Several customers hang off one 10 kV overhead line, and a fault inside one customer's premises now blacks out all of them. The utility needs an outdoor pole-mounted load break switch, with its controller, at each customer's boundary.

The switch must disconnect the customer by itself on an earth fault. On a short circuit, which the substation breaker clears, it must wait and open while the line is dead. The pole has no power supply except the line itself.

A lineman on the ground also opens and closes it with a hook stick, and its speed must not depend on his hand. Crews work beyond the open switch, so it has to isolate as well as break load current, and its pointer must never show a false position. It stays outdoors, in rain, frost and dirt.

| Need | Target or limit |
|---|---|
| Volume | 1,000 a year |
| Rating | 12 kV, 630 A, 50 Hz, three phases |
| Fault current, closed | 20 kA for 2 s, 50 kA peak |
| Closing on to a fault | 40 kA peak |
| Withstand, to earth and between phases | 42 kV; 75 kV impulse |
| Withstand, across the open switch | 48 kV; 85 kV impulse |
| Outdoor creepage | at least 372 mm |
| Size without leads, cable plugs and controller | 1250 wide, 900 deep, 900 mm high |
| Mass with controller, leads and cables | at most 250 kg |
| Pull on the hook stick | at most 300 N |
| Pointer movement | at least 45° |
| Mechanical life | 10,000 operations |
| Environment | −25 to +40 °C, IP67 |
| Hangs from | one crossarm, up to 80 wide and 110 mm high |
| Line leads | 240 mm², 28 mm over the jacket |
| Controller | up to 6 m of cable from the switch |

## Design

**What has to break, and what has to isolate**

Two duties pull apart here. Load current has to be broken thousands of times without service, and the open switch has to protect people. A vacuum interrupter does the first with a gap of only 11 mm, but I don't want a crew to rely on such a small gap alone. Blades parting in gas could do both jobs, but every arc would then foul the gas that insulates everything else. So each phase gets a vacuum bottle in series with a pair of disconnector blades. The bottle breaks the current and the blades only isolate.

The surrounding medium follows from the depth limit. Air needs about 120 mm for a 75 kV impulse. With conductors 50 mm wide, three phases then take 2 × 170 + 50 + 2 × 120 = 630 mm inside the tank. The walls add 8 mm, and the mechanism in front and the hanger behind add 323 mm, which makes 961 mm against 900. SF6, even leaked down to zero gauge pressure, lets me design to 40 mm to earth and between phases, and about 50 mm across the open blades. The phase pitch becomes 135 mm and the tank 495 × 465 mm. The price is a gas that must be recovered at service.

Supply enters at the left and load leaves at the right, through six porcelain bushings. Current climbs a flexible riser to the horizontal bottle, comes down a foil link to the hinge and goes on through the blades to a jaw on the load rod. Outside, the nuts on neighbouring rods are only 135 − 41 = 94 mm apart, too close for bare air, so each terminal gets an EPDM boot. A plain boot would leave the creepage 372 − 165 − 138 = 69 mm short, so each has three sheds, 104 mm across.

**Holding the contacts shut**

A butt contact is blown open by about 0.444 N per kA². That is 1110 N at 50 kA and 710 N at 40 kA. The contact spring has a rate of 128 N/mm. Compressed 7.5 mm as the contacts touch, it gives 960 N; with the 3 mm wipe added, about 1340 N, of which 1330 N is left once the drive has settled back on its latch. The stem is 16 mm copper with a flat, 196 mm², so it runs at 630 / 196 = 3.2 A/mm². The twin blades have 214 mm² left at their bolt holes, or 2.9 A/mm².

**Opening on a dead line**

The controller lives on 10 W. It could store enough to drive the contacts directly, but the stroke takes 54 J in about a tenth of a second. Releasing a latch takes 80 N × 11 mm = 0.9 J, which a capacitor holds easily. So the lineman's arm supplies the energy. Pulling one end of the lever carries a compression spring over centre and snaps the switch shut. Pulling the other end carries the spring back, where it pushes towards open against a hook. The solenoid, or a ring for the hook stick, lifts that hook.

The spring gives 1780 N spent and 2930 N charged over 23 mm, which is the 54 J. Its torque on the lever peaks near 95 N·m. At the eye, 415 mm out, that is about 230 N square to the lever. The worst case is a pull straight down as the lever starts from 32.5° off level: 88 N·m / (0.415 m × cos 32.5°) = 251 N, or an estimated 270 N with friction. If the stick slips, a bought hydraulic damper checks the lever. It also drags on every pull, which the 270 N leaves out.

**Bottles first, blades second**

One rocker drives both. Its cam moves the stems through a roller and a cross shaft, and a link turns the blades. The cam lifts 17.3 mm: 11 for the gap, 3 for the wipe, 2 for play and 1.3 for elastic give. It reaches full lift at 23.5° of the rocker's 40° and then dwells. By then the blades have turned 27°, and they lose contact with their jaws at about 30°. Geometry alone gives too little time for a current zero, so an oil damper forces its oil through a 1.5 mm jet over this part of the stroke.

The cross shaft is steel under insulating cranks and sleeves, because glass fibre would twist away wipe at the farthest pole. The pointer sits on the blade spindle itself, so only a pinned coupling and the blades' own shaft lie between it and the blades.

**A tank that survives its own filling**

Filling starts with a vacuum. A bare 4 mm floor, 487 × 457 mm inside, would see about 0.31 × 0.1 × 457² / 4² = 400 MPa, far past yield, so ribs stiffen the floor, walls, lid and cover. The stress left in plate and ribs has to be worked out before release. A bursting disc opens at 0.9 bar through the back wall, away from the operator. At that pressure the lid pulls 0.442 × 0.416 m² × 90 kPa = 16.5 kN on twelve M10 studs, 1.4 kN each.

Without a gauge, a crew could trust a gap that has filled with air. So the gas is filled to 0.3 bar over the air at 20 °C. At −25 °C it still has 1.31 × 248 / 293 = 1.11 bar against the air's 1.01, and a leak lets gas out, not air in. At an estimated 70 °C in the sun it reaches 1.31 × 343 / 293 = 1.53 bar, 0.52 over the air and well under the disc's 0.9. A density gauge on the right wall, below the load bushings, turns its dial to the ground. Its pointer is 6 mm wide, and from 8 m the eye can part 8000 × tan(1/60°) = 2.3 mm. Below 0.2 bar it stands in the red, and the crew must isolate elsewhere.

The tank is 304 stainless, which resists weather and puts no magnetic ring round a single phase. At 1,000 a year, shells and brackets are laser-cut and folded, and the lid is laser-cut. The floor and mechanism cover are pressed, which leaves no corner seams to leak. Weld distortion would misplace jaws and blades, so the collars, the locating bosses and the seal faces are left over length and milled together on the welded tank. The bushing clamps are cast aluminium, 6,000 a year. Porcelain is turned, fired and ground only where it seats. Bottles are vacuum-brazed, spindles turned and ground, arms laser-cut.

I buy the bushes, lip seals, flexible links, filling valve, density gauge, bursting disc, switches and connectors. Three spindles leave the gas, each through two lip seals back to back with grease between.

**Power and measurement**

A 10 kV/220 V transformer in the tank feeds the controller. Three 600/5 A transformers see short circuits and one 20/1 A transformer round all three phases sees earth faults. Two screened cables run to the controller.

**Order of building**

Weld and machine the tank. Fit the transformers, then the supply bushings and risers while the frame is still out. Lower in the insulating frame with bottles and blades, slide it on to two front spigots, and push in the load bushings with their jaws. Plug the finished mechanism on to both shafts, then tighten it. Set the wipe and time the sequence before cover and lid go on. Then evacuate, fill to 0.3 bar, and fit leads, hanger, guards and controller.

**Check against the brief**

- Rating: to be tested for temperature rise. The stems run at 3.2 A/mm², and the loss is estimated at 3 × 630² × 150 µΩ = 179 W.
- 50 kA peak closed: the bottle contacts are held with 1330 N against 1110 N; the whole path is to be tested. 20 kA for 2 s: the stem sees 20,000 × √2 / 196 = 144 A√s/mm², and 143 takes copper from 90 to 250 °C. Its PA6 guide melts at 220 °C, so it needs a more heat-resistant plastic before the test.
- Closing on 40 kA: 960 N against 710 N; to be tested.
- Withstand voltages: to be tested.
- Creepage: met with boots and insulated leads fitted. About 165 mm over porcelain, 138 mm along the underside of the sagging boot and 94 mm more over its sheds make 397 mm. The lead's jacket doesn't count, since water can creep in at the boot's mouth.
- Size: met, 1107 × 788 × 795 mm, through the lever's whole swing.
- Mass: estimated at 210 to 225 kg with leads and cables, inside 250 kg; to be weighed.
- Hook-stick pull: estimated at up to 270 N at the eye and 290 N in the notch beside it, with the damper's drag still to be added; to be tested.
- Pointer: movement met, 60°. That it never shows a false position isn't shown: shaft, coupling and pin have to be calculated for a blade stuck in its jaw.
- Life, IP67 and cold operation: to be tested.
- Crossarm: met; 86 mm between the bolts, and 168 − 17 − 10 − 14 = 127 mm of height between clevis and clamp plate.
- Leads: met; the ferrule's 21.5 mm barrel takes 240 mm² and the boot the 28 mm jacket.
- Controller cable: met, the shorter is 7.3 m.
- Volume: the processes suit 1,000 a year; not costed.

I accept none of these weak spots. A switch just closed cannot trip until the lever has charged it to open, so the needs to disconnect an earth fault by itself and to open on a dead line after a short circuit are missed. The closing pull must load a separate opening spring too. At today's 54 J that adds 54 / (0.415 × 0.98) = 133 N on average over the lever's 56°, which takes the pull past 300 N, so the lever must get longer or swing wider. If the damper loses its oil, I estimate only 8 ms between bottles and blades, so the sequence must be timed at each service. A current zero can take 1000 / (2 × 50) = 10 ms, so the blades could draw an arc; they must overlap their jaws for longer and swing further, to keep the open gap at about 50 mm. The cam, link and jaws for this have to be worked out. The blades need grease to close reliably. Whether it lasts 10,000 operations and works at −25 °C is open; if not, the closing force must rise.

The model below still lacks these, and all hold up its release:

- opening spring, with a longer or wider-swinging lever
- longer blade overlap and swing
- stem guides of a more heat-resistant plastic

design.py (build123d, millimetres) builds the pieces and their assembly, and ends with product, the parts list, where each made piece names the folder of its shop programs. Its other words: bodies: what moves as one, the first standing still; joins: how the copies of a body hold; joints: a tree, each at 0 in the pose drawn; stops: copies that meet at the end of a range; loops: pins that close a linkage; followers: pushed along until they touch; springs: their two ends; order: each copy with the way it comes from, and how far; show: about six seconds of the product at work; stands: false if it is held, hung or bolted down; mounted: what a wall, door or bench holds; yearly: how many are made in a year; spec: the ratings, loads, sizes and flows of such a product; drives: what moves each axis; tools: tool points with their payload; harnesses: wires and cables with their ends, holds and runs, cut to length; fills: oil, gas, sand, potting or vacuum in a vessel, not drawn. Part 1 of 7:

FILE: design.py
"""Pole-hung 12 kV, 630 A vacuum load break switch with its controller, closed and charged."""

import math

from build123d import *


UP = (Align.CENTER, Align.CENTER, Align.MIN)
DOWN = (Align.CENTER, Align.CENTER, Align.MAX)
CUT = Mode.SUBTRACT
UNDER = Rot(180, 0, 0)  # turns a hole or groove to enter a piece's underside
SIDES = (-1, 1)
COARSE = {3: 0.5, 4: 0.7, 5: 0.8, 6: 1, 8: 1.25, 10: 1.5, 12: 1.75, 14: 2}
RUN = 0.04  # what a journal is under its bush
TIGHT = 0.03  # what a pressed shaft is over its hole
END_PLAY, SLOT_PLAY, LEAD_IN = 0.2, 0.3, 0.6
MOULD_DRAFT, CAST_DRAFT = 0.6, 2.5


def polar(centre, radius, angle):
    return (centre[0] + radius * math.cos(math.radians(angle)), centre[1] + radius * math.sin(math.radians(angle)))


def bearing(a, b):
    return math.degrees(math.atan2(b[1] - a[1], b[0] - a[0]))


def corners(a, b):
    return [(i * a, j * b) for i in SIDES for j in SIDES]


# Tank and lid
FEET = 160
TANK_W, TANK_D, TANK_R, WALL = 495, 465, 15, 4
TANK, SIDE_X, FRONT_Y = (TANK_W, TANK_D, TANK_R), TANK_W / 2, -TANK_D / 2
FOOT_D, FOOT_H, FOOT_PLACES = 28, 32, corners(218, 203)
FLOOR_Z, FLOOR_H, FLOOR_R = FEET + FOOT_H, 18, 12
SEAM_X = -145  # upright weld between the two shells
RIM_Z, RIM_T, MOUTH = FEET + 503, 10, (428, 402, 12)
GASKET_T, GASKET_FREE, SPONGE_FREE = 2, 2.5, 3
SHELL_Z = FLOOR_Z + FLOOR_H
SHELL_H = RIM_Z - GASKET_T - SHELL_Z
BAND_H, BAND_T = 27, 3
RIB_Z, RIB_T = FEET + 456, 5
WEB_H, WEB_T, WEB_SNIPE, TIE_PITCH = 30, 6, 20, 45  # with these ribs inside, the tank bears the vacuum before filling and the disc's 0.9 bar without yielding
WALL_RIB_L, LID_RIB_L, COVER_RIB_L = 430, 390, 254
FLOOR_RIBS, SIDE_RIBS, BACK_RIB_X, COVER_RIB_X = (-10, 90), (FEET + 155, FEET + 380), 75, 42
CORD, GROOVE_W, GROOVE_H = 4, 5.4, 3.1  # O-rings of lid, cover, bushings and relief
LID_SEAL = (442, 416, 19)
LID_T = 6
LID_STUD_X, LID_STUD_Y, LID_MID_X, LID_MID_Y = 232, 218, 77, 72
LID_STUDS = corners(LID_STUD_X, LID_STUD_Y) + corners(LID_STUD_X, LID_MID_Y) + corners(LID_MID_X, LID_STUD_Y)
LIFT_STUDS = [(-LID_STUD_X, LID_MID_Y), (LID_STUD_X, -LID_MID_Y)]
LIFT_T, LIFT_H, LIFT_HOLE, LIFT_UPRIGHT = 6, 70, 11, -20
LIFT_W, LIFT_TOP_W, LIFT_BEND = 80, 34, 16  # wide at the foot, which is bent most; the swing bolts pass its top
BOSS_D, BOSS_L = 22, 22
BOSS_TAP, BOSS_DRILL = 16.5, 19  # blind, so that the drill stops short of the wall
FLOOR_EARTHS, EARTH_BOSS_L = [(-178, -150), (-43, -150)], 16
PORT_D, PORT_L = 28, 16
EARTH_AT = (-200, FEET + 487)  # y, z on the left wall
VALVE_AT, GAUGE_AT = (0, FEET + 116), (105, FEET + 116)  # y, z on the right wall
RELIEF_AT, RELIEF_D, RELIEF_BORE, RELIEF_CIRCLE = (30, FEET + 105), 100, 50, 84  # on the back wall
RELIEF_SEAT_T, RELIEF_RING_T, DISC_T, RELIEF_SEAL = 10, 6, 0.5, 56
RELIEF_BOLTS = [polar((0, 0), RELIEF_CIRCLE / 2, 60 * k) for k in range(6)]
DRYER, CAGE_T, CAGE_R, CAGE_STUD = (60, 120, 24), 1, 1.5, 74  # under the lid, so that the bag goes in fresh as the tank is closed

# Hanger
HANGER_BOLTS = [(s * 60, FEET + 487) for s in SIDES]
HANGER_Y = TANK_D / 2 + BAND_T + BOSS_L
END_PLATE_T, END_PLATE_Z, END_PLATE_W = 6, FEET + 473, 160
CHANNEL_W, CHANNEL_H, CHANNEL_T, CHANNEL_Z = 218, 28, 5, FEET + 593
CHANNEL_FRONT, CHANNEL_BACK = -314, HANGER_Y + END_PLATE_T
NAMEPLATE, NAMEPLATE_Z, NAMEPLATE_RIVETS = (92, 108, 1), FEET + 529, corners(41, 49)
CLEVIS_Y, CLEVIS_W, CLEVIS_H, CLEVIS_T = (-295, 105), 140, 51, 5
SWING_X, SWING_Z, SWING_L, SWING_T = 50, FEET + 627, 168, 16
SWING_D, SWING_NECK, SWING_EYE, SWING_THREAD = 14, 18, 13, 140
HOOK_D, HOOK_BEND, HOOK_THREAD, HOOK_PATH = 12, 18, 32, [(0, 42), (0, -26), (57, -91), (-18, -62)]
SWING_NUTS = (114, 138, 131, 130)  # how far each nut is run up its bolt
CLEVIS_GAP = SWING_T + 1.5  # like the eyes' holes, it leaves room for the zinc
CLAMP_T, HOOK_COLLAR_T, CLEVIS_HALF = 10, 3, CLEVIS_GAP / 2 + CLEVIS_T
HANGER_PIN_D, HANGER_PIN_L, CROSS_HOLE_AT, CROSS_HOLE_D = 12, 40, 34.5, 3.2  # ISO 2341 B

# Split pin, ISO 1234
SPLIT_D = 2.8  # diameter over both legs
SPLIT_L = 20  # length from the eye's foot to the end of the short leg
SPLIT_C = 5.6  # width of the eye
SPLIT_B = 6.4  # height of the eye
SPLIT_A = 3.2  # the long leg beyond the short one
SPLIT_PIN = 12  # diameter of the pin or bolt that it goes through
SPLIT_OPEN = 60  # angle by which each leg is bent

# Guards
LUG, LUG_L, LUG_HOLE = 25, 38, 25.5
GUARD_X, GUARD_Y, GUARD_T, GUARD_H, GUARD_BEND = 397.5, 211, 6, 26, 10
GUARD_TOP, GUARD_LOW, STRUT_TOP_X = FEET + 384, FEET + 120, 372
STRUT_FOOT, STRUT_HEAD = (SIDE_X + LUG_HOLE, GUARD_LOW), (STRUT_TOP_X, GUARD_TOP)

# Bushings; lengths count outward from the tank's wall
PITCH, AXIS_Z = 135, FEET + 250
POLES = (-PITCH, 0, PITCH)
PILOT_D, PILOT_AT, WALL_HOLE = 88, 10, 90  # the porcelain's ground neck, which centres it in the collar
COLLAR_D, COLLAR_BORE = 120, PILOT_D + SLOT_PLAY
EARS = [polar((0, 0), 85, a) for a in (90, 232, 308)]
CLAMP_D, CLAMP_H, EAR_R, EAR_SINK = 132, 28, 15, 7
FLANGE_D, FLANGE_T, BUSHING_SEAL = 114, 16, 98
RECESS_D, RECESS_H, EAR_HOLE, EAR_SEAT = FLANGE_D + 5, FLANGE_T + GASKET_T, 11, 18  # the recess takes a flange that is fired 3% over size
SHED_D, SHED_ROOT, SHED_FIRST, SHED_PITCH, SHEDS = 98, 76, 86, 21.5, 4
NOSE_D, NOSE_END, SPIGOT_D, SPIGOT_END = 84, 161, 56, 175
STUB_D, STUB_END = 64, -73.5
FLANGE_FLATS, FLANGE_STEP = 107, 8  # the flange's outer half has two flats, which key it in its clamp
ROD_D, ROD_PITCH, HEAD_D, HEAD_T, HEAD_HOLES, HEAD_SEAL, HEAD_LAND = 20, 1.5, 50, 22, 14, 28, 2.3
KEY_AT, KEY_D, KEY_L, KEY_OUT = (0, 20.5), 4, 16, 5  # this pin keys the rod's head to the porcelain
ROD_SPRING, ROD_SPRING_H = (40, 20.4, 2.25), 2.55  # DIN 2093 A, free 3.15: a pair holds 5 to 6.5 kN while the rod grows and shrinks 0.2 on the porcelain
ROD_CUSHION, ROD_WASHER, POCKET_D, POCKET_H = (41, 21, 1.5), (41, 21, 2.5), 43, 9
ROD_NUT_D, ROD_NUT_T, ROD_NUT_FLATS = 41, 10, 36
ROD_SPRINGS_AT = SPIGOT_END - POCKET_H + ROD_CUSHION[2] + ROD_WASHER[2]
ROD_NUT_AT = ROD_SPRINGS_AT + 2 * ROD_SPRING_H
FERRULE_AT = ROD_NUT_AT + ROD_NUT_T
FERRULE_D, FERRULE_L, FERRULE_THREAD, BARREL_L, FERRULE_FLATS, FERRULE_FLATS_L = 30, 64, 20, 38, 27, 12
FERRULE_END = FERRULE_AT + FERRULE_L
ROD_L, ROD_THREAD, ROD_NECK, ROD_NECK_D, HEAD_TAP = round(FERRULE_AT + FERRULE_THREAD - STUB_END) - 1, 32, 8, 24, 12
ROD_SEAT_D, ROD_SEAT_L = ROD_NECK_D + END_PLAY, ROD_NECK + 4  # ground in the porcelain's bore
BOOT_END, BOOT_TIP, BOOT_SAG, LEAD_D = 306, 36, 20, 28
BOOT_SHED_D, BOOT_SHEDS = 104, (26, 48, 70)  # these add 94 to the creepage; places count from the boot's foot
BOOT_BEND = (BOOT_END - FERRULE_END) / math.sin(math.radians(BOOT_SAG)) - BOOT_TIP / 2
TERMINAL_X = SIDE_X + STUB_END - HEAD_T

# Mechanism cover
COVER_AT, COVER, COVER_T, COVER_EDGE, COVER_ROOT = (0, FEET + 285), (420, 300, 50), 3, 22, 8
COVER_FLANGE, COVER_SEAL, SEAT_T = (484, 372, 78), (444, 324, 62), 12
COVER_Y, COVER_FACE = FRONT_Y - SEAT_T, FRONT_Y - 225
COVER_DEPTH = COVER_Y - COVER_FACE
COVER_BOLTS = [(x, s * 173) for s in SIDES for x in (-128, 0, 128)] + corners(229, 125) + [(s * 232, 0) for s in SIDES]
LEVER_BOSS_D, LEVER_BOSS_L = 45, 35
LEVER_SEAL_D, RETAINER_BORE, RETAINER_T, REBATE_W = 35, 20.5, 5, 4
GLAND_D, GLAND_T, GLAND_SEAL, GLAND_HOLE, GLAND_SINK = 76, 10, 42, 7.5, (10, 1.5)
GLAND_NECK_D, GLAND_NECK_L, GLAND_BORE, GLAND_FLOOR, LIP_SEAL_W = 36, 8, 30, 7.5, 7
LEVER_FLOOR = LEVER_BOSS_L - RETAINER_T - 2 * LIP_SEAL_W
SEAL_LEAD_H, SEAL_LEAD_L = 1, 2.75  # the 20 degree cone of ISO 6194 that takes a seal's lip on to its journal
GLAND_STUDS = [polar((0, 0), 31, a) for a in (60, 180, 300)]
POINTER_GLAND_TURN = -90
SOCKET_AT, SOCKET_BORE, SOCKET_SCREWS, PAD, PAD_T = (-122, -393), 40, corners(25, 25), 76, 12
PAD_Z = COVER_AT[1] - COVER[1] / 2
SOCKET_Z, SOCKET_T, PLUG_L = PAD_Z - PAD_T, 5, 161

# Shafts, as (x, z); angles run anticlockwise from +x, seen from the front
LEVER_AT, BLADE_AT, TRIP_AT = (74, FEET + 350), (3, AXIS_Z), (-81, FEET + 188)
CRANK_AT = (165, FEET + 380)
COVER_HOLES = [((x, z - COVER_AT[1]), d) for (x, z), d in ((LEVER_AT, 32), (BLADE_AT, GLAND_NECK_D + 2), (TRIP_AT, GLAND_NECK_D + 2))]
COVER_HOLES += [(at, 10) for at in COVER_BOLTS]  # the cover centres itself on the lever spindle

# Levers and pointer
LEVER_L, LEVER_W, LEVER_T, LEVER_EYE, LEVER_ANGLE, LEVER_SQUARE = 870, 38, 8, 415, 23.5, 15
LEVER_Y = COVER_FACE - LEVER_BOSS_L - 3
HAND_Y, HAND_T, HAND_SQUARE = COVER_FACE - 17, 5, 12
TRIP_L, TRIP_W, TRIP_ANGLE, TRIP_EYE = 135, 30, 201, 10
TRIP_STOP_AT = polar(polar(TRIP_AT, 76, TRIP_ANGLE), (TRIP_W + BOSS_D) / 2, TRIP_ANGLE - 90)
RING_D, RING_WIRE, RING_Y = 68, 6, HAND_Y - HAND_T / 2
RING_AT = polar(polar(TRIP_AT, TRIP_L, TRIP_ANGLE), (TRIP_EYE - RING_WIRE) / 2 - 0.1, -90)
POINTER_ANGLE = -60

# Vacuum interrupter; lengths count from its fixed face
BAR_T, TAP_DROP, RISER_W, RISER_BEND, TERMINAL_T, TERMINAL_HOLES = 8, 17, 50, 6, 18, 16
CLINCH_NUT, CLINCH_SHANK = (12.7, 8, 5.5), (10.5, 8, 2.2)  # outside, thread, height
BOTTLE_X, BOTTLE_Z = TERMINAL_T - TERMINAL_X, FEET + 335
RISER_KNEE, RISER_TOP = 32, BOTTLE_Z - AXIS_Z - RISER_W / 2  # over the bushing's axis
CERAMIC_D, CERAMIC_BORE, CERAMIC_L, CAP_D, CAP_H, FIXED_BOSS = 55, 46, 100, 51, 8, 3
CERAMIC_AT, BOTTLE_TAP = FIXED_BOSS + CAP_H, 23
BOTTLE_END = CERAMIC_AT + CERAMIC_L + CAP_H
CONTACT_AT, CONTACT_D, CONTACT_T, CONTACT_SPIGOT, ELECTRODE_D = 39, 28, 4, (10, 2), 24
STEM_D, STEM_END, STEM_FLAT, STEM_FLAT_L, STEM_TAP = 16, 153, 7, 68, 15  # its clamp stands 6 off the stay: the whole wipe, and as much again for the bottle's length
CAP_T, SHIELD_T, BELLOWS_L, BELLOWS_D, BELLOWS_BORE = 0.8, 0.8, 52, 29, 20
BELLOWS_AT = BOTTLE_END - CAP_T - BELLOWS_L
BELLOWS_SHIELD, END_CAP = (34, 18, SHIELD_T, STEM_D), (CAP_D, CAP_H, CAP_T, BELLOWS_BORE - 0.5)  # outside, height, wall, hole
FIXED_CAP, VAPOUR_SHIELD, SHIELD_LIP = (CAP_D, CAP_H, CAP_T, ELECTRODE_D), (42, 56, SHIELD_T, ELECTRODE_D), 37
GUIDE_FLANGE, GUIDE_NOSE, STAY_T = 3, 21, 5
GAP, WIPE = 11, 3
DRIVE_PLAY, DRIVE_GIVE = 2, 1.3  # lost between cam and stems: the play of roller, coupling, journals and pins, and what shafts and frame give under the contact force
CAM_LIFT = GAP + WIPE + DRIVE_PLAY + DRIVE_GIVE

# Drive of each pole
STEM_X = BOTTLE_X + STEM_END
BLOCK_T, BLOCK_DROP, BLOCK_SCREW_Z, BLOCK_TAP = 20, 32, 15, 15
FOIL_W, FOIL_T, FOIL_HOLES = 40, 6, 10
STUD_D, STUD_COLLAR, CONTACT_SPRING_L, SEAT_FLOOR, SEAT_PIN = 10, 5, 38, 3.5, 14
STUD_SHOULDER, STUD_HEAD_D, STUD_HEAD_T, STUD_SLOT = 8, 14, 5, 2
SEAT_NOSE_D, SEAT_NOSE_L, SEAT_LIP = 21, 21, 4
STUD_HEAD_AT = STUD_COLLAR + CONTACT_SPRING_L - SEAT_NOSE_L + SEAT_LIP + WIPE
STUD_THREAD, STUD_OUT = 19, 6  # a spanner on its collar screws the stud 1 in or 4 out to set the wipe, with the pole assembled; its nut locks it
STUD_X = STEM_X + STUD_OUT
SEAT_X = STUD_X + STUD_COLLAR + CONTACT_SPRING_L
PIN_D, FORK_W, ROD_W, ROD_T, SLIT = 8, 30, 24, 6, 6.4
CRANK_R = 45
CRANK_SWING = 2 * math.degrees(math.asin(CAM_LIFT / 2 / CRANK_R))
CRANK_ANGLE = 270 - CRANK_SWING / 2
ROD_FROM, ROD_TO = (SEAT_X + SEAT_PIN, BOTTLE_Z), polar(CRANK_AT, CRANK_R, CRANK_ANGLE)

# Disconnector; lengths count from its shaft
BLADE_L, BLADE_W, BLADE_T, HUB_R, BLADE_BOLTS, BLADE_SPRING_L = 128, 28, 5, 28, (38, 86), 14
JAW_FROM, JAW_TOP, JAW_LOW, TAB = 112, 15, -33, 24
HEEL_FROM, HEEL_TO, HEEL_TOP = 104, 125, 36
JAW_BEVEL, BLADE_BEVEL, BLADE_FOLLOW = (8, 1.2), (3, 1.5), 0.4  # the jaw spreads the blades at 8.5 degrees, and they find it 2.3 to one side
HINGE_BACK, HINGE_DROP = -41, 50

# Insulating frame
CHEEK_Y, CHEEK_T, CHEEK_NOTCH, TENON_D = 168, 12, 30, 25
FRAME_X, FRAME_Z = (-200, 198), (FEET + 130, FEET + 445)
FRAME_BOLTS = [(x, FEET + 425) for x in (-170, 120)]  # just under the mouth, clear above the poles
FRAME_GAP = TANK_D / 2 - WALL - CHEEK_Y - CHEEK_T
FRAME_BOSS_D, FRAME_SPIGOT, FRAME_SPIGOT_L, FRAME_TAP = 28, 16, 4, 24
FRAME_FIT, FRAME_FLOAT = 0.1, 10  # the front wall alone locates the frame: its rear cheek slides on two sleeves
FRAME_SLEEVE_BORE, FRAME_SLEEVE_L, FRAME_SHIFT = 10.2, FRAME_SPIGOT_L + CHEEK_T + FRAME_FLOAT, FRAME_SPIGOT_L + 2
BEAM, RAIL, BEAM_SINK, BEAM_SINK_D = 40, 30, 26, 25
BEAM_AT = (-TERMINAL_X - BEAM / 2, BOTTLE_Z)
STAY_X, STAY_RISE, STAY_HOLES, STAY_TAP = BOTTLE_X + BOTTLE_END + GUIDE_FLANGE, 60, 16, 21
RAILS = [(BLADE_AT[0] + HINGE_BACK + RAIL / 2, AXIS_Z - HINGE_DROP), (65, FEET + 415), (STAY_X + STAY_T + RAIL / 2, BOTTLE_Z + STAY_RISE)]
BARRIER_T = 3
HEX, JOURNAL_D, JOURNAL_FLANGE, SLEEVE = 30, 40, 3, (40, 35, PITCH - FORK_W)  # bar and pultrusion are bought to h11
HEX_SEAT, BLADE_HEX = HEX + SLOT_PLAY, HEX + 0.4  # cranks and journals are bonded on in a jig; the blades stay free to float
JOURNAL_PLAY = (END_PLAY, 1.5)  # the front journal locates the shaft, the rear one floats
SHAFT_BACK, SHAFT_FRONT = CHEEK_Y + CHEEK_T + JOURNAL_PLAY[1] + JOURNAL_FLANGE, -202

# Transformers
CT_D, CT_BORE, CT_T, CT_EAR, CT_EAR_T = 120, 68, 30, 72, 10
CT_X = SIDE_X - WALL - BOSS_L - CT_EAR_T + CT_T  # the ears sit on bosses, so the wall flexes clear of the resin
CT_CORE, CT_BUILD = (104, 84, 16), 3
CT_TERMINALS, CT_INSERT = [(s * 8, -46) for s in SIDES], (CT_T - CT_CORE[2]) / 2 - CT_BUILD
CT_EARS, ZCT_EARS = [polar((0, 0), s * CT_EAR, 60) for s in SIDES], corners(PITCH / 2, CT_EAR)
VT_AT, VT_AXIS, VT_SKIN, VT_FOOT_T = (-138, 0), 69, 9, 14
VT_LEG, VT_STRIP, VT_WINDOW = 38, 50, (54, 114)
VT_BAND_W, VT_BAND_T = 19, 0.5
FORMER_TOP, SECONDARY_TOP, SCREEN_TOP, BARRIER_TOP, PRIMARY_TOP = 2, 6, 7, 13, 35  # how far each layer builds up from the core's leg
VT_CORE_X = (VT_LEG + VT_WINDOW[0]) / 2
VT_STUDS = [(x, s * 118) for x in (-40, 95) for s in SIDES]
VT_PRIMARY = [(10, s * 82, 2 * VT_AXIS) for s in SIDES]
VT_HALF = VT_WINDOW[1] / 2 + VT_LEG + VT_SKIN
VT_SECONDARY = [(s * 14, -VT_HALF, 35) for s in SIDES]
PRIMARY_L, SECONDARY_L, VT_INSERT, VT_PROUD, VT_LEAD = 70, 90, 14, 2, (5, 45, 1)
INSERT_D, INSERT_L = 8, VT_SKIN

# Spring mechanism; most _Y are the rear face of a layer, but STRUT_Y is the strut's axis
PLATE_T, PILLAR_D, PILLAR_L, PILLAR_TAP, ARM_T, CAM_T = 8, 20, 136, 20, 8, 10
BACK_PLATE_Y = FRONT_Y - BOSS_L
DECK_Y = BACK_PLATE_Y - PLATE_T
FRONT_PLATE_Y = DECK_Y - PILLAR_L
BIG_BUSH, SMALL_BUSH = (20, 23, 11.5, 30), (16, 18, 12, 24)  # bore, outside, length, flange
BIG_LIP, SMALL_LIP = (BIG_BUSH[1] - BIG_BUSH[0]) / 2, (SMALL_BUSH[1] - SMALL_BUSH[0]) / 2
SPINDLE_D, TRIP_SPINDLE_D, WELD_FLAT = 25, 20, 1.5
REAR_ARM_Y, CAM_Y, STRUT_Y = DECK_Y - BIG_LIP, -276, -327
ROCKER_ARM_Y, FRONT_ARM_Y, LATCH_Y, HOOK_Y, HOOK_T = -354, -364, -374, -385, 12
PIN_COLLAR = 1
ROLLER_ARM_Y, LINK_Y = CAM_Y + PIN_COLLAR + ARM_T, CAM_Y - CAM_T - PIN_COLLAR
HUB_D, HUB_BORE, HUB_Y = 36, 28, REAR_ARM_Y - ARM_T - END_PLAY
HUB_L = HUB_Y - FRONT_ARM_Y - END_PLAY
MOUNTS = [(-170, FEET + 172), (170, FEET + 172), (-170, FEET + 398), (182, FEET + 280)]
PILLARS = [(-5, FEET + 163), (172, FEET + 218), (62, FEET + 408)]
PILLAR_SPIGOT, PILLAR_SPIGOT_L, NECK_D, NECK_SEAT = 14, 4, 35, 2  # spigots and seats bring each spindle's bushes into line
MOUNT_HOLE = 13  # wide, so that the mechanism centres itself on the two shafts before its bolts are tightened
WIRE_HOLE, WIRE_HOLE_D = (78, FEET + 215), 25
STRIP_AT, STRIP_HOLES, STRIP_WAYS, STRIP_PITCH, STRIP_ROWS, STRIP_H = (78, FEET + 170), 40, 8, 8.25, 14, 20
BOND_AT = (22, FEET + 190)
NECK_L, COUPLING_D, COUPLING_L, COUPLING_PIN, COUPLING_PIN_D = 30, 45, 38, 9, 8
COUPLING_HEX, COUPLING_MOUTH = HEX + 0.1, 3
COUPLING_Y = BACK_PLATE_Y + NECK_L + BIG_LIP + END_PLAY
ARM_R, ARM_W, ARM_ANGLE, LEVER_SWING = 180, 36, 217, 56
STRUT_R, STRUT_ANGLE, ROCKER_SWING = 55, 209, 40
TRUNNION_AT, STRUT_AT = polar(LEVER_AT, ARM_R, ARM_ANGLE), polar(LEVER_AT, STRUT_R, STRUT_ANGLE)
STRUT_WAY = bearing(STRUT_AT, TRUNNION_AT)
GUIDE_D, GUIDE_L, GUIDE_HEAD, CUP_T, TRUNNION_D, TRUNNION_FLAT = 16, 160, 13, 3, 28, 10
MAIN_SPRING_D, MAIN_WIRE = 50, 7.5
MAIN_SPRING_L = math.dist(STRUT_AT, TRUNNION_AT) - GUIDE_HEAD - TRUNNION_FLAT - 2 * CUP_T
CAGING_PIN_D, CAGING_TAP = 4, 10
CAGING_AT = math.dist(STRUT_AT, TRUNNION_AT) + (TRUNNION_D + CAGING_PIN_D) / 2
LINK_R, LINK_ANGLE, BLADE_CRANK_R, BLADE_CRANK_ANGLE = 80, 217, 40, 184
LINK_FROM, LINK_TO = polar(LEVER_AT, LINK_R, LINK_ANGLE), polar(BLADE_AT, BLADE_CRANK_R, BLADE_CRANK_ANGLE)
LINK_BUSH_D = 14
CAM_WIPE = [(0, 0), (2, 0.15), (4.5, 0.8), (7, 1.45), (9.5, 2.2)]  # rocker's turn, roller's travel: it flattens as the contact springs stiffen
CAM_FLANK = [(14.5, WIPE + DRIVE_GIVE + 0.35), (23.5, CAM_LIFT)]
CAM_LAW, CAM_BLEND = [*CAM_WIPE, *CAM_FLANK, (28, CAM_LIFT), (ROCKER_SWING, CAM_LIFT)], 15
ROLLER_D, NEEDLE_D, CAM_RIM, CRANK_PIN_D, CRANK_PIN_SEAT = 22, 16, 21, 12, 10
CLIP_AT, CLIP_D, CLIP_W, UNDERCUT_W, UNDERCUT_H = PIN_COLLAR + CAM_T + END_PLAY, 9, 1.15, 0.9, 0.2
STAKE_D = 13  # the countersink into which a crank pin's soft end is riveted
STAKE_H = (STAKE_D - CRANK_PIN_SEAT) / 2
STOP_D, STOP_L, STOP_SPIGOT, POST_D = 25, 35, 12, 20
LATCH_R = 60
HOOK_R = math.sqrt(math.dist(TRIP_AT, BLADE_AT) ** 2 - LATCH_R**2)  # the roller pulls straight away from the trip spindle
HOOK_ANGLE = bearing(TRIP_AT, BLADE_AT) + math.degrees(math.atan2(LATCH_R, HOOK_R))
LATCH_AT = polar(TRIP_AT, HOOK_R, HOOK_ANGLE)
HOOK_PLAY, HOOK_CATCH = 1, 5  # it drops in freely while the rocker lies on its stop, and reaches this far past the roller's middle
HOOK_FACE = HOOK_R + ROLLER_D / 2 + HOOK_PLAY
HOOK_HOLES = [(32, 9), (112, 12)]  # hold it on the mill, which finishes the arc before hardening, since the grinder takes only flats and whole rounds
TAIL_R, TAIL_W, LEG_R, PLUNGER_STROKE, PLUNGER_PLAY, TRIP_SWING = 60, 16, 28, 11, 1.5, 12
TRIP_LIMIT_AT = polar(polar(TRIP_AT, TAIL_R, 180 + TRIP_SWING), (TAIL_W + POST_D) / 2, 270 + TRIP_SWING)
YOKE_W, YOKE_T, YOKE_AXIS, SOLENOID_HOLES = 50, 6, 36, 12
BOBBIN_D, BOBBIN_L, BOBBIN_T, COIL_D = 48, 56, 2, 46
PLUNGER_D, PLUNGER_L, PLUNGER_TAP, POLE_FLOOR, POLE_CONE, POLE_NECK, PUSH_ROD_D = 22, 52, 12, 14, 11, 14, 6
SOLENOID_AT = (TRIP_AT[0] - TAIL_R, TRIP_AT[1] + 58)
TAIL_MID, POST_L = DECK_Y - YOKE_AXIS, 48
PLUNGER_AT = POLE_FLOOR + PLUNGER_STROKE  # over the yoke's lower leg
PUSH_ROD_L, PUSH_CLIP_AT = PLUNGER_AT + SOLENOID_AT[1] - BOBBIN_L / 2 - TRIP_AT[1] - TAIL_W / 2, PLUNGER_AT + POLE_NECK + PLUNGER_PLAY
PUSH_CLIP = (4, 9, 0.7)  # groove, outside, thickness
POST_AT, POST_POCKET, TRIP_SPRING_D = (TRIP_AT[0] + 47, TRIP_AT[1] - LEG_R), 4, 14
TRIP_SPRING_L = POST_AT[0] - POST_POCKET - TRIP_AT[0] - TAIL_W / 2
SWITCH_CAM_Y, SWITCH_CAM_T, SWITCH_CAM_R, SWITCH_LOBE_R = DECK_Y - 2.5, 6, 17, 20
SWITCH_AT, SWITCH_T, SWITCH_HINGE = (BLADE_AT[0] - 13.4, AXIS_Z - SWITCH_LOBE_R - 14.65), 10.3, (-11.5, 8.2)
SWITCH_HOLES = [(s * 11.1, -s * 5.15) for s in SIDES]
RECTIFIER_AT, RECTIFIER_W, RECTIFIER_T, RECTIFIER_LEGS, RECTIFIER_H = (-109, FEET + 160), 19, 7.5, corners(6.35, 6.35), 15
FUSE_AT, FUSE_CASE, FUSE_DROP, FUSE_FLOOR, FUSE_TAG, FUSE_PITCH = (140, FEET + 198), (24, 24, 12), 17, 3, 8, 10

# Oil damper on the rocker; lengths count from its pivot
DAMPER_R, DAMPER_ANGLE, DAMPER_AT, DAMPER_Y = 55, ROCKER_SWING / 2, (127, FEET + 240), DECK_Y - PILLAR_L / 2
DAMPER_PIN_AT = polar(LEVER_AT, DAMPER_R, DAMPER_ANGLE)
DAMPER_WAY, DAMPER_REACH = bearing(DAMPER_AT, DAMPER_PIN_AT), math.dist(DAMPER_AT, DAMPER_PIN_AT)
DAMPER_STROKE = 2 * DAMPER_R * math.sin(math.radians(DAMPER_ANGLE))
DAMPER_W, DAMPER_L, DAMPER_BORE, DAMPER_ROD_D, PIVOT_SPIGOT, PIVOT_JOURNAL = 35, 84, 25, 10, 2, 9
DAMPER_THREAD, DAMPER_PITCH, DAMPER_TAP, DAMPER_RING = 27, 1.5, 12, (32, 27.3, 2)
DAMPER_CAP_H, DAMPER_CAP_FLATS, U_CUP_D, U_CUP_L, CUP_WASHER_D, CUP_WASHER_T = 14, 32, 18, 5.5, 20, 2
PISTON_L, VALVE_BORE, VALVE_LIFT, VALVE_SEAT_D, VALVE_SEAT_T = 10, 10.2, 1, 17.5, 4
JET_D, JET_L, JET_MOUTH, JET_AT, REFILL_D, REFILL_AT = 1.5, 3, 2.5, 10.2, 1.2, 6.9
BYPASS_PORTS, BYPASS_D, GALLERY_W, GALLERY_H, GALLERY_PLATE = (-3, 17.5), 4, 8, 3, (20, 42, 3)
PISTON_AT, GALLERY_AT = (DAMPER_STROKE - PISTON_L) / 2, sum(BYPASS_PORTS) / 2
EYE_D, EYE_ENDS, EYE_PIN, CROSS_PIN_D, CROSS_PIN_L = 25, (-24, 13), -16, 4, 20
KEYWAY_W, KEYWAY_H, KEYWAY_TURN = CROSS_PIN_D + SLOT_PLAY, 3.5, 45
CROSS_PINS = (PISTON_AT + KEYWAY_H - VALVE_LIFT - CROSS_PIN_D / 2, DAMPER_REACH + EYE_PIN)

# Bought damper that checks the lever if the hook stick slips: it comes back at 5.5 rad/s, not 28, and twists its square with 170 N m
CHECK_R, CHECK_TURN, CHECK_AT, CHECK_Y = 50, 150, (66, FEET + 187), FRONT_ARM_Y - ARM_T - PIN_COLLAR - CAM_T / 2
CHECK_PIN_AT = polar(LEVER_AT, CHECK_R, ARM_ANGLE + CHECK_TURN)
CHECK_WAY, CHECK_REACH = bearing(CHECK_AT, CHECK_PIN_AT), math.dist(CHECK_AT, CHECK_PIN_AT)
CHECK_D, CHECK_CASE, CHECK_ROD_D, CHECK_ROD_L, CHECK_EYE = 28, (16, 100), 10, 96, 24
CHECK_POST_L = CHECK_Y - CAM_T / 2 - END_PLAY - FRONT_PLATE_Y
CHECK_CLIP_AT = CHECK_POST_L + CAM_T + 2 * END_PLAY

# Coil springs: outside, wire, active coils, free and fitted length
MAIN_SPRING = (MAIN_SPRING_D, MAIN_WIRE, 8.5, 156, MAIN_SPRING_L)  # 1780 N spent, 2930 N charged: 54 J, and 245 N at the lever's eye
CONTACT_SPRING = (33, 5.5, 3.5, 48.5, CONTACT_SPRING_L)  # 960 N as the contacts touch, 1330 N latched; the 50 kA peak of a 20 kA fault drives them apart with 1110 N
BLADE_SPRING = (12, 1.8, 3, 17.5, BLADE_SPRING_L)  # 118 N, one at the hinge and one at the jaw; the contacts run in grease
TRIP_SPRING = (TRIP_SPRING_D, 1.5, 9, 46, TRIP_SPRING_L)  # 32 N


def cam_point(turn, travel):
    """The roller's centre on the cam, from the lever shaft, with the rocker opened by turn."""
    roller = polar(CRANK_AT, CRANK_R, 270 + math.degrees(math.asin((travel - CAM_LIFT / 2) / CRANK_R)))
    return polar((0, 0), math.dist(LEVER_AT, roller), bearing(LEVER_AT, roller) + turn)


def stop_place(along, angle, aside):
    """A stop pin beside an edge that runs out from the lever shaft."""
    return polar(polar(LEVER_AT, along, angle), aside + math.copysign(STOP_D / 2, aside), angle + 90)


CAM_SEATS = [(polar((0, 0), r, angle), d) for r, angle, d in ((STRUT_R, STRUT_ANGLE, CRANK_PIN_D - TIGHT), (LINK_R, LINK_ANGLE, CRANK_PIN_SEAT), (DAMPER_R, DAMPER_ANGLE, CRANK_PIN_D - TIGHT))]
CAM_TRACK = [cam_point(*row) for row in CAM_LAW]
CAM_FROM, CAM_TO, CAM_DWELL = bearing((0, 0), CAM_TRACK[0]), bearing((0, 0), CAM_TRACK[-1]), math.hypot(*CAM_TRACK[-1])
ROCKER_STOPS = [stop_place(60, CAM_TO, CAM_RIM), stop_place(60, CAM_FROM - ROCKER_SWING, -CAM_RIM)]
LEVER_STOPS = [stop_place(75, ARM_ANGLE, ARM_W / 2), stop_place(75, ARM_ANGLE - LEVER_SWING, -ARM_W / 2)]

BASE_D, BASE_T, SKIRT_H = 320, 5, 25
CONTROLLER_AT, CONTROLLER_Y, CONTROLLER_TURN = (662, BASE_D / 2), -367, -40
BASE_SCREWS = [polar((0, 0), 138, 180 + 72 * k) for k in range(5)]
OUTLETS, OUTLET_SCREWS, OUTLET_BORE, FITTING_T, SMALL_PLUG_L = [(29, s * 82) for s in SIDES], corners(15, 15), 24, 3, 66
LAMP_AT, DATA_AT = (-63, -77), (-63, 77)
BEZEL_SCREWS = [polar((0, 0), 19, 60 + 120 * k) for k in range(3)]
BASE_EARTH_AT = (-16, -84)
HANDLE_AT, HANDLE_Z, HANDLE_T, HANDLE_SWING, SELECTOR_SEAT = (-110, 0), 7, 10, 30, 3
LEGEND_T, LEGEND_SCREWS = 1, [(HANDLE_AT[0], s * 42) for s in SIDES]
TICKS, TICK_W, TICK_H = [[polar(HANDLE_AT, r, 180 + k * HANDLE_SWING) for r in (15.5, 20)] for k in (-1, 0, 1)], 0.3, 0.3  # the selector's three places
WINDOW_AT, WINDOW = (36, 0), (50, 70, 8)
THUMB_AT, HATCH_PIN, HATCH_PIN_Z, HATCH_T, KNUCKLE = (-8, 0), 104, 7, 4, 28
FITTING_SCREWS = [(x + u, y + v) for x, y in OUTLETS for u, v in OUTLET_SCREWS] + [(x + u, y + v) for x, y in (LAMP_AT, DATA_AT) for u, v in BEZEL_SCREWS]
BASE_TAPS = [(at, 3, 8) for at in FITTING_SCREWS + LEGEND_SCREWS] + [(THUMB_AT, 5, 8), (BASE_EARTH_AT, 6, 9)]
FITTINGS, FITTING_GASKET, FITTING_Z = OUTLETS + [LAMP_AT, DATA_AT], 1, 0.8
OUTLET_FLANGE, BEZEL_D, BASE_HOLE, SELECTOR_HOLE, THUMB_HOLE = 38, 46, 5.5, 10.2, 6
RIM_EDGE_Z, BASE_LUG_END, BASE_LUG_T, BASE_LUG_TAP = SKIRT_H - 2, BASE_D / 2 + 34, 15, 20
HINGE_PIN_D, HINGE_BORE, KNUCKLE_D, KNUCKLE_POST = 4, 4.2, 11, (16, 12, 2)
PEG_AT, PEG_HOLE, PEG_H = 10.5, 3.1, 2  # keeps the selector from turning

# Inside the controller
PAD_H = 10
PAD_FACE = -BASE_T - PAD_H
BELL_H, BELL_D, BELL_T, BELL_BOSS = 190, 260, 3, 12
BELL_INSERT_L = 10  # stands through the gasket as its stop
BOARD, BOARD_T, STANDOFF_L = (190, 130, 7), 1.6, 40
BOARD_HOLES, BOARD_HOLE = [(x, s * y) for x, y in ((-88, 40), (0, 58), (88, 58)) for s in SIDES], 4.3
SETTING_BOARD, SETTING_HOLES, SETTING_HOLE = (72, 92, 5), corners(31, 41), 3.2
SOCKET_TAIL, FITTING_TAIL, SELECTOR_L, SELECTOR_TAG = 14, 20, 14.5, 6
INNER_EARTH_AT = (70, -84)
INNER_TAPS = [(at, 4, 9) for at in [*BOARD_HOLES, INNER_EARTH_AT]] + [((WINDOW_AT[0] + x, y), 3, 8) for x, y in SETTING_HOLES]

LEAD_DROOP = [(420, 80), (610, 210), (800, 300)]  # out from the wall, down
CABLE_D, CABLE_L, CABLE_REACH, FORK_L = 12, (7701, 7348), (560, 400), 20
COIL_AT, COIL_R, COIL_STEP, COIL_OVAL = (170, -615), 190, 15, 1.1
BRIDGE_H, TAG_T = 8, 0.8
BRIDGE_PLACES = [*[((x, FLOOR_Z + 58), 90) for x in (-180, -70, 20, 165)], ((WIRE_HOLE[0], FLOOR_Z + 108), 0)]  # on the front wall, with their turn


def aim(origin, way, x_dir=None):
    """A place whose z runs along way."""
    return Location(Plane(origin=origin, x_dir=x_dir, z_dir=way))


def front(at, y, turn=0):
    """A place at (x, z) whose z points to the front."""
    across = polar((0, 0), 1, turn)
    return aim((at[0], y, at[1]), (0, -1, 0), (across[0], 0, across[1]))


def rear(at, y, turn=0):
    """The same, pointing to the back."""
    return front(at, y, turn) * Rot(180, 0, 0)


def outward(s, at, y, turn=0):
    """At the front (s = -1) or the back, y from the middle, pointing away from it."""
    return rear(at, y, turn) if s > 0 else front(at, -y, turn)


def side(s, x, y, z):
    """A place whose z points left (s = -1) or right, with its y upward."""
    return aim((x, y, z), (s, 0, 0), (0, s, 0))


def spread(place, points, z=0):
    return [place * Pos(*p, z) for p in points]


def lifted(places, z):
    return [place * Pos(0, 0, z) for place in places]


def flipped(places):
    return [place * Rot(0, 180, 0) for place in places]


def copies(piece, places):
    return [place * piece for place in places]


BUSHINGS = [side(s, s * SIDE_X, y, AXIS_Z) for s in SIDES for y in POLES]
CLAMPS = [place * Rot(0, 0, 180 * (k % 3 == 1)) for k, place in enumerate(BUSHINGS)]
BOTTLES = [side(1, BOTTLE_X, y, BOTTLE_Z) for y in POLES]
GLANDS = [front(BLADE_AT, COVER_FACE, POINTER_GLAND_TURN), front(TRIP_AT, COVER_FACE)]
STRUT = front(STRUT_AT, STRUT_Y, STRUT_WAY) * Rot(0, 90, 0)
DAMPER = front(DAMPER_AT, DAMPER_Y, DAMPER_WAY) * Rot(0, 90, 0)
GALLERY = aim((0, DAMPER_W / 2, GALLERY_AT), (0, 1, 0), (1, 0, 0))
CHECK = front(CHECK_AT, CHECK_Y, CHECK_WAY) * Rot(0, 90, 0)
COIL = Pos(SOLENOID_AT[0], TAIL_MID, SOLENOID_AT[1] - BOBBIN_L / 2)
RECTIFIER, FUSE = front(RECTIFIER_AT, DECK_Y), front(FUSE_AT, DECK_Y)
SOCKET = aim((*SOCKET_AT, SOCKET_Z), (0, 0, -1), (1, 0, 0))
VT = Pos(*VT_AT, FLOOR_Z + WALL)
VT_TERMINALS = [Pos(p) for p in VT_PRIMARY] + [aim(p, (0, -1, 0)) for p in VT_SECONDARY]
VT_LEADS = [Pos(x, math.copysign(PRIMARY_L + VT_LEAD[1], y) / 2, z - VT_INSERT - VT_LEAD[2] / 2) for x, y, z in VT_PRIMARY]
VT_LEADS += [Pos(x, -(SECONDARY_L + VT_LEAD[1]) / 2, VT_AXIS - VT_STRIP / 2 - build)  # the screen's lead joins the neutral's on its terminal
             for (x, _, _), build in zip(VT_SECONDARY + VT_SECONDARY[1:], (SECONDARY_TOP - 1, SECONDARY_TOP - 1, SCREEN_TOP))]
VT_CORES = [Location((VT_CORE_X, 0, VT_AXIS), turn) for turn in (0, 180)]
VT_EARTH = aim((VT_CORE_X, INSERT_L - VT_HALF - VT_BAND_T, VT_AXIS), (0, -1, 0))
PHASE_CTS, ZERO_CT = [side(-1, CT_X, y, AXIS_Z) for y in POLES], side(1, -CT_X, 0, AXIS_Z)
WINDING_TERMINALS = [insert for place in [*PHASE_CTS, ZERO_CT] for insert in spread(place, CT_TERMINALS, CT_T - CT_INSERT)] + [VT * VT_EARTH]
BRIDGES = [rear(at, FRONT_Y + WALL, turn) for at, turn in BRIDGE_PLACES]
CONTROLLER = front(CONTROLLER_AT, CONTROLLER_Y, CONTROLLER_TURN)
PANEL = CONTROLLER * Pos(0, 0, FITTING_Z)


# Shapes that many pieces share


def turned(*profile):
    """A round piece from its (radius, z) outline."""
    with BuildPart() as piece:
        with BuildSketch(Plane.XZ):
            Polygon(*profile, align=None)
        revolve(axis=Axis.Z)
    return piece.part


def tube(d, bore, length):
    with BuildPart() as piece:
        with BuildSketch():
            Circle(d / 2)
            Circle(bore / 2, mode=CUT)
        extrude(amount=length)
    return piece.part


def root_relief(d, r):
    """A round groove in a flange at z = 0, beside a spigot d across: it takes the notch out and lets the flange seat."""
    return Torus(d / 2 + r, r, mode=Mode.PRIVATE)


def coil_spring(d, wire, coils, free, fitted):
    return tube(d, d - 2 * wire, fitted)


def grown(size, by):
    return (size[0] + 2 * by, size[1] + 2 * by, size[2] + by)


def frame(outer, inner):
    """The face between two rounded rectangles."""
    with BuildSketch() as face:
        RectangleRounded(*outer)
        RectangleRounded(*inner, mode=CUT)
    return face.sketch


def folded(points, t, radius):
    """The section of a strip t thick, bent along its middle line with this inside radius."""
    with BuildSketch() as face:
        with BuildLine():
            FilletPolyline(*points, radius=radius + t / 2)
            offset(amount=t / 2)
        make_face()
        for end, inner in ((points[0], points[1]), (points[-1], points[-2])):
            with Locations(Location(end, bearing(inner, end))):
                Rectangle(t, 2 * t, align=(Align.MIN, Align.CENTER), mode=CUT)
    return face.sketch


def lobed(*lobes):
    """The outline drawn taut round circles (centre, radius), given anticlockwise; a negative radius is a hollow."""
    touch = []
    for (a, ra), (b, rb) in zip(lobes, lobes[1:] + lobes[:1]):
        touch.append(bearing(a, b) - math.degrees(math.acos((ra - rb) / math.dist(a, b))))
    with BuildSketch() as face:
        with BuildLine():
            for k, (centre, r) in enumerate(lobes):
                wrap = (touch[k] - touch[k - 1]) % math.copysign(360, r)
                ThreePointArc(*[polar(centre, r, touch[k - 1] + share * wrap) for share in (0, 0.5, 1)])
                Line(polar(centre, r, touch[k]), polar(*lobes[(k + 1) % len(lobes)], touch[k]))
        make_face()
    return face.sketch


def flatted(d, wide, high):
    """A circle with two or four flats."""
    with BuildSketch() as face:
        Circle(d / 2)
        Rectangle(wide, high, mode=Mode.INTERSECT)
    return face.sketch


def flats(wide, high, start, end):
    """What a mill takes off a spindle to leave flats between start and end."""
    with BuildPart() as waste:
        with BuildSketch(Plane.XY.offset(start)):
            Rectangle(80, 80)
            Rectangle(wide, high, mode=CUT)
        extrude(amount=end - start)
    return waste.part


def drilled(d, depth):
    """A blind hole with the drill's point, down from z = 0."""
    return turned((0, 0), (d / 2, 0), (d / 2, -depth), (0, -depth - 0.3 * d))


def tapped(d, depth, pitch=None):
    """A blind thread, down from z = 0, with its core hole three pitches deeper."""
    pitch = pitch or COARSE[d]
    core, floor = (d - pitch) / 2, -depth - 3 * pitch
    return turned((0, 0), (d / 2, 0), (d / 2, -depth), (core, -depth), (core, floor), (0, floor - 0.6 * core))


def seal_groove(bore, cord=CORD):
    """The groove for an O-ring in a face, down from z = 0."""
    mid, half, deep = (bore + cord) / 2, GROOVE_W / 2 * cord / CORD, GROOVE_H * cord / CORD
    return turned((mid - half, 0), (mid + half, 0), (mid + half, -deep), (mid - half, -deep))


# Tank and lid. The welded tank goes on the portal mill once: there every seal face and groove is cut, and with them
# the collars and bosses that place bushings, frame and mechanism, so that jaws and blades share one datum.


def tank_wall(keep):
    with BuildPart() as wall:
        extrude(frame(TANK, grown(TANK, -WALL)), amount=SHELL_H)
        with BuildSketch(Plane.YZ):
            with Locations([(y, AXIS_Z - SHELL_Z) for y in POLES]):
                Circle(WALL_HOLE / 2)
        extrude(amount=TANK_W, both=True, mode=CUT)
        with Locations([side(1, 0, y, z - SHELL_Z) for y, z in (VALVE_AT, GAUGE_AT)]):
            Cylinder(6.5, TANK_W, align=UP, mode=CUT)
        with Locations((0, 0, -SHELL_Z)):
            with Locations(front(BLADE_AT, 0), front(CRANK_AT, 0)):  # the couplings pass here
                Cylinder(COUPLING_D / 2 + 2.5, TANK_D, align=UP, mode=CUT)
            with Locations(front(WIRE_HOLE, 0)):
                Cylinder(WIRE_HOLE_D / 2, TANK_D, align=UP, mode=CUT)
            with Locations(rear(RELIEF_AT, 0)):
                Cylinder(RELIEF_BORE / 2, TANK_D, align=UP, mode=CUT)
        split(bisect_by=Plane.YZ.offset(SEAM_X), keep=keep)
    return wall.part


def make_tank_shell():
    return tank_wall(Keep.TOP)


def make_tank_end():
    return tank_wall(Keep.BOTTOM)


def pan(size, z, height, edge):
    """A rounded block from z upward, with its lower edge rounded too."""
    with BuildPart() as block:
        with BuildSketch(Plane.XY.offset(z)):
            RectangleRounded(*size)
        extrude(amount=height)
        fillet(block.edges().group_by(Axis.Z)[0], edge)
    return block.part


def make_tank_floor():
    with BuildPart() as floor:
        add(pan(TANK, 0, FLOOR_H, FLOOR_R))
        add(pan(grown(TANK, -WALL), WALL, FLOOR_H, FLOOR_R - WALL), mode=CUT)
    return floor.part


def make_rim_ring():
    with BuildPart() as ring:
        extrude(frame(grown(TANK, -WALL), MOUTH), amount=RIM_T)
        extrude(Pos(0, 0, RIM_T) * frame(grown(LID_SEAL, GROOVE_W / 2), grown(LID_SEAL, -GROOVE_W / 2)), amount=-GROOVE_H, mode=CUT)
    return ring.part


def make_rim_band():
    with BuildPart() as band:
        extrude(frame(grown(TANK, BAND_T), TANK), amount=BAND_H)
        split(bisect_by=Plane.YZ)
    return band.part


def make_side_rib():
    with BuildPart() as rib:
        with BuildSketch():
            SlotOverall(336, 21)
        extrude(amount=RIB_T)
    return rib.part


def inner_rib(length, ties=0):
    """A flat bar that stands on its edge along x, with sniped ends and holes for cable ties."""
    end = length / 2
    with BuildPart() as rib:
        with BuildSketch(Plane.XZ):
            Polygon((-end, 0), (end, 0), (end, WEB_H - WEB_SNIPE), (end - WEB_SNIPE, WEB_H), (WEB_SNIPE - end, WEB_H), (-end, WEB_H - WEB_SNIPE), align=None)
            if ties:
                with Locations((0, WEB_H / 2)), GridLocations(TIE_PITCH, 0, ties, 1):
                    Circle(WEB_T / 2, mode=CUT)
        extrude(amount=WEB_T / 2, both=True)
    return rib.part


def make_wall_rib():
    return inner_rib(WALL_RIB_L, ties=9)


def make_lid_rib():
    return inner_rib(LID_RIB_L)


def make_cover_rib():
    return inner_rib(COVER_RIB_L)


def make_foot():
    with BuildPart() as foot:
        Cylinder(FOOT_D / 2, FOOT_H, align=UP)
        chamfer(foot.edges().group_by(Axis.Z)[0], 1)
    return foot.part


def make_weld_boss():
    return tube(BOSS_D, 10, BOSS_L)


def make_port_boss():
    return tube(PORT_D, 12, PORT_L)


def make_faced_boss():
    with BuildPart() as boss:
        Cylinder(BOSS_D / 2, BOSS_L, align=UP)
        with Locations((0, 0, BOSS_L)):
            add(drilled(10 - COARSE[10], BOSS_DRILL), mode=CUT)
            Hole(5, BOSS_TAP)
    return boss.part

def make_earth_boss():
    """A bare steel seat on the floor for the transformers' earth tags."""
    return tube(BOSS_D, 8, EARTH_BOSS_L)


def make_frame_boss():
    """Its face and spigot locate the frame's front cheek."""
    with BuildPart() as boss:
        Cylinder(FRAME_BOSS_D / 2, FRAME_GAP, align=UP)
        with Locations((0, 0, FRAME_GAP + FRAME_SPIGOT_L)):
            Cylinder((FRAME_SPIGOT - FRAME_FIT) / 2, FRAME_SPIGOT_L, align=DOWN)
            add(tapped(10, FRAME_TAP), mode=CUT)
    return boss.part


def make_rear_frame_boss():
    with BuildPart() as boss:
        Cylinder(FRAME_BOSS_D / 2, FRAME_GAP - FRAME_FLOAT, align=UP)
        add(Pos(0, 0, FRAME_GAP - FRAME_FLOAT) * tapped(10, FRAME_TAP), mode=CUT)
    return boss.part


def make_frame_spacer():
    """The bolt clamps this sleeve, and leaves the rear cheek free to slide on it."""
    return tube(FRAME_SPIGOT - FRAME_FIT, FRAME_SLEEVE_BORE, FRAME_SLEEVE_L)


def make_collar():
    with BuildPart() as collar:
        add(tube(COLLAR_D, COLLAR_BORE, BOSS_L))
        add(Pos(0, 0, BOSS_L) * seal_groove(BUSHING_SEAL), mode=CUT)
    return collar.part


def make_guard_lug():
    with BuildPart() as lug:
        with BuildSketch():
            with Locations((LUG_L / 2 - LUG_HOLE, 0)):
                Rectangle(LUG_L, LUG)
            Circle(5, mode=CUT)
        extrude(amount=LUG / 2, both=True)
    return lug.part


def make_cover_seat():
    """Welded round both edges, like relief seat and socket pad, so that no gas gets to its tapped holes."""
    with BuildPart() as seat:
        extrude(frame(COVER_FLANGE, COVER), amount=SEAT_T)
        extrude(Pos(0, 0, SEAT_T) * frame(grown(COVER_SEAL, GROOVE_W / 2), grown(COVER_SEAL, -GROOVE_W / 2)), amount=-GROOVE_H, mode=CUT)
        extrude(Pos(0, 0, SEAT_T) * frame(COVER_FLANGE, grown(COVER_FLANGE, -REBATE_W)), amount=-GASKET_T, mode=CUT)
        with Locations(COVER_BOLTS):
            Hole(4)
    return seat.part


def make_cover_gasket():
    """Keeps rain out of the joint, and off the gas seal."""
    with BuildPart() as gasket:
        extrude(frame(COVER_FLANGE, grown(COVER_FLANGE, -REBATE_W)), amount=GASKET_FREE)
    return gasket.part


def relief_plate(t, hole, bore=RELIEF_BORE):
    with BuildPart() as plate:
        Cylinder(RELIEF_D / 2, t, align=UP)
        if bore:
            Hole(bore / 2)
        with Locations(RELIEF_BOLTS):
            Hole(hole / 2)
    return plate.part


def make_relief_seat():
    with BuildPart() as seat:
        add(relief_plate(RELIEF_SEAT_T, 6))
        add(Pos(0, 0, RELIEF_SEAT_T) * seal_groove(RELIEF_SEAL), mode=CUT)
    return seat.part


def make_relief_ring():
    return relief_plate(RELIEF_RING_T, 6.6)


def make_bursting_disc():
    return relief_plate(DISC_T, 6.6, bore=0)


def make_lid():
    with BuildPart() as lid:
        with BuildSketch():
            RectangleRounded(*grown(TANK, BAND_T))
            with Locations(LID_STUDS):
                Circle(6.5, mode=CUT)
        extrude(amount=LID_T)
    return lid.part


def make_rain_gasket():
    with BuildPart() as gasket:
        extrude(frame(grown(TANK, BAND_T), grown(TANK, -WALL)), amount=GASKET_FREE)
    return gasket.part


def make_lifting_bracket():
    with BuildPart() as bracket:
        section = folded([(16, LIFT_T / 2), (LIFT_UPRIGHT, LIFT_T / 2), (LIFT_UPRIGHT, LIFT_H - LIFT_T / 2), (-54, LIFT_H - LIFT_T / 2)], LIFT_T, LIFT_T)
        extrude(Plane.XZ * section, amount=LIFT_W / 2, both=True)
        with BuildSketch(Plane.YZ):
            Polygon((LIFT_W / 2, LIFT_BEND), (LIFT_W / 2, LIFT_H), (LIFT_TOP_W / 2, LIFT_H), (LIFT_TOP_W / 2, LIFT_H - LIFT_BEND), align=None)
            mirror(about=Plane.YZ)
        extrude(amount=LIFT_H, both=True, mode=CUT)
        Hole(LIFT_HOLE / 2)
        with Locations(side(1, LIFT_UPRIGHT, 0, LIFT_H / 2)):  # takes a shackle
            Hole(9)
    return bracket.part
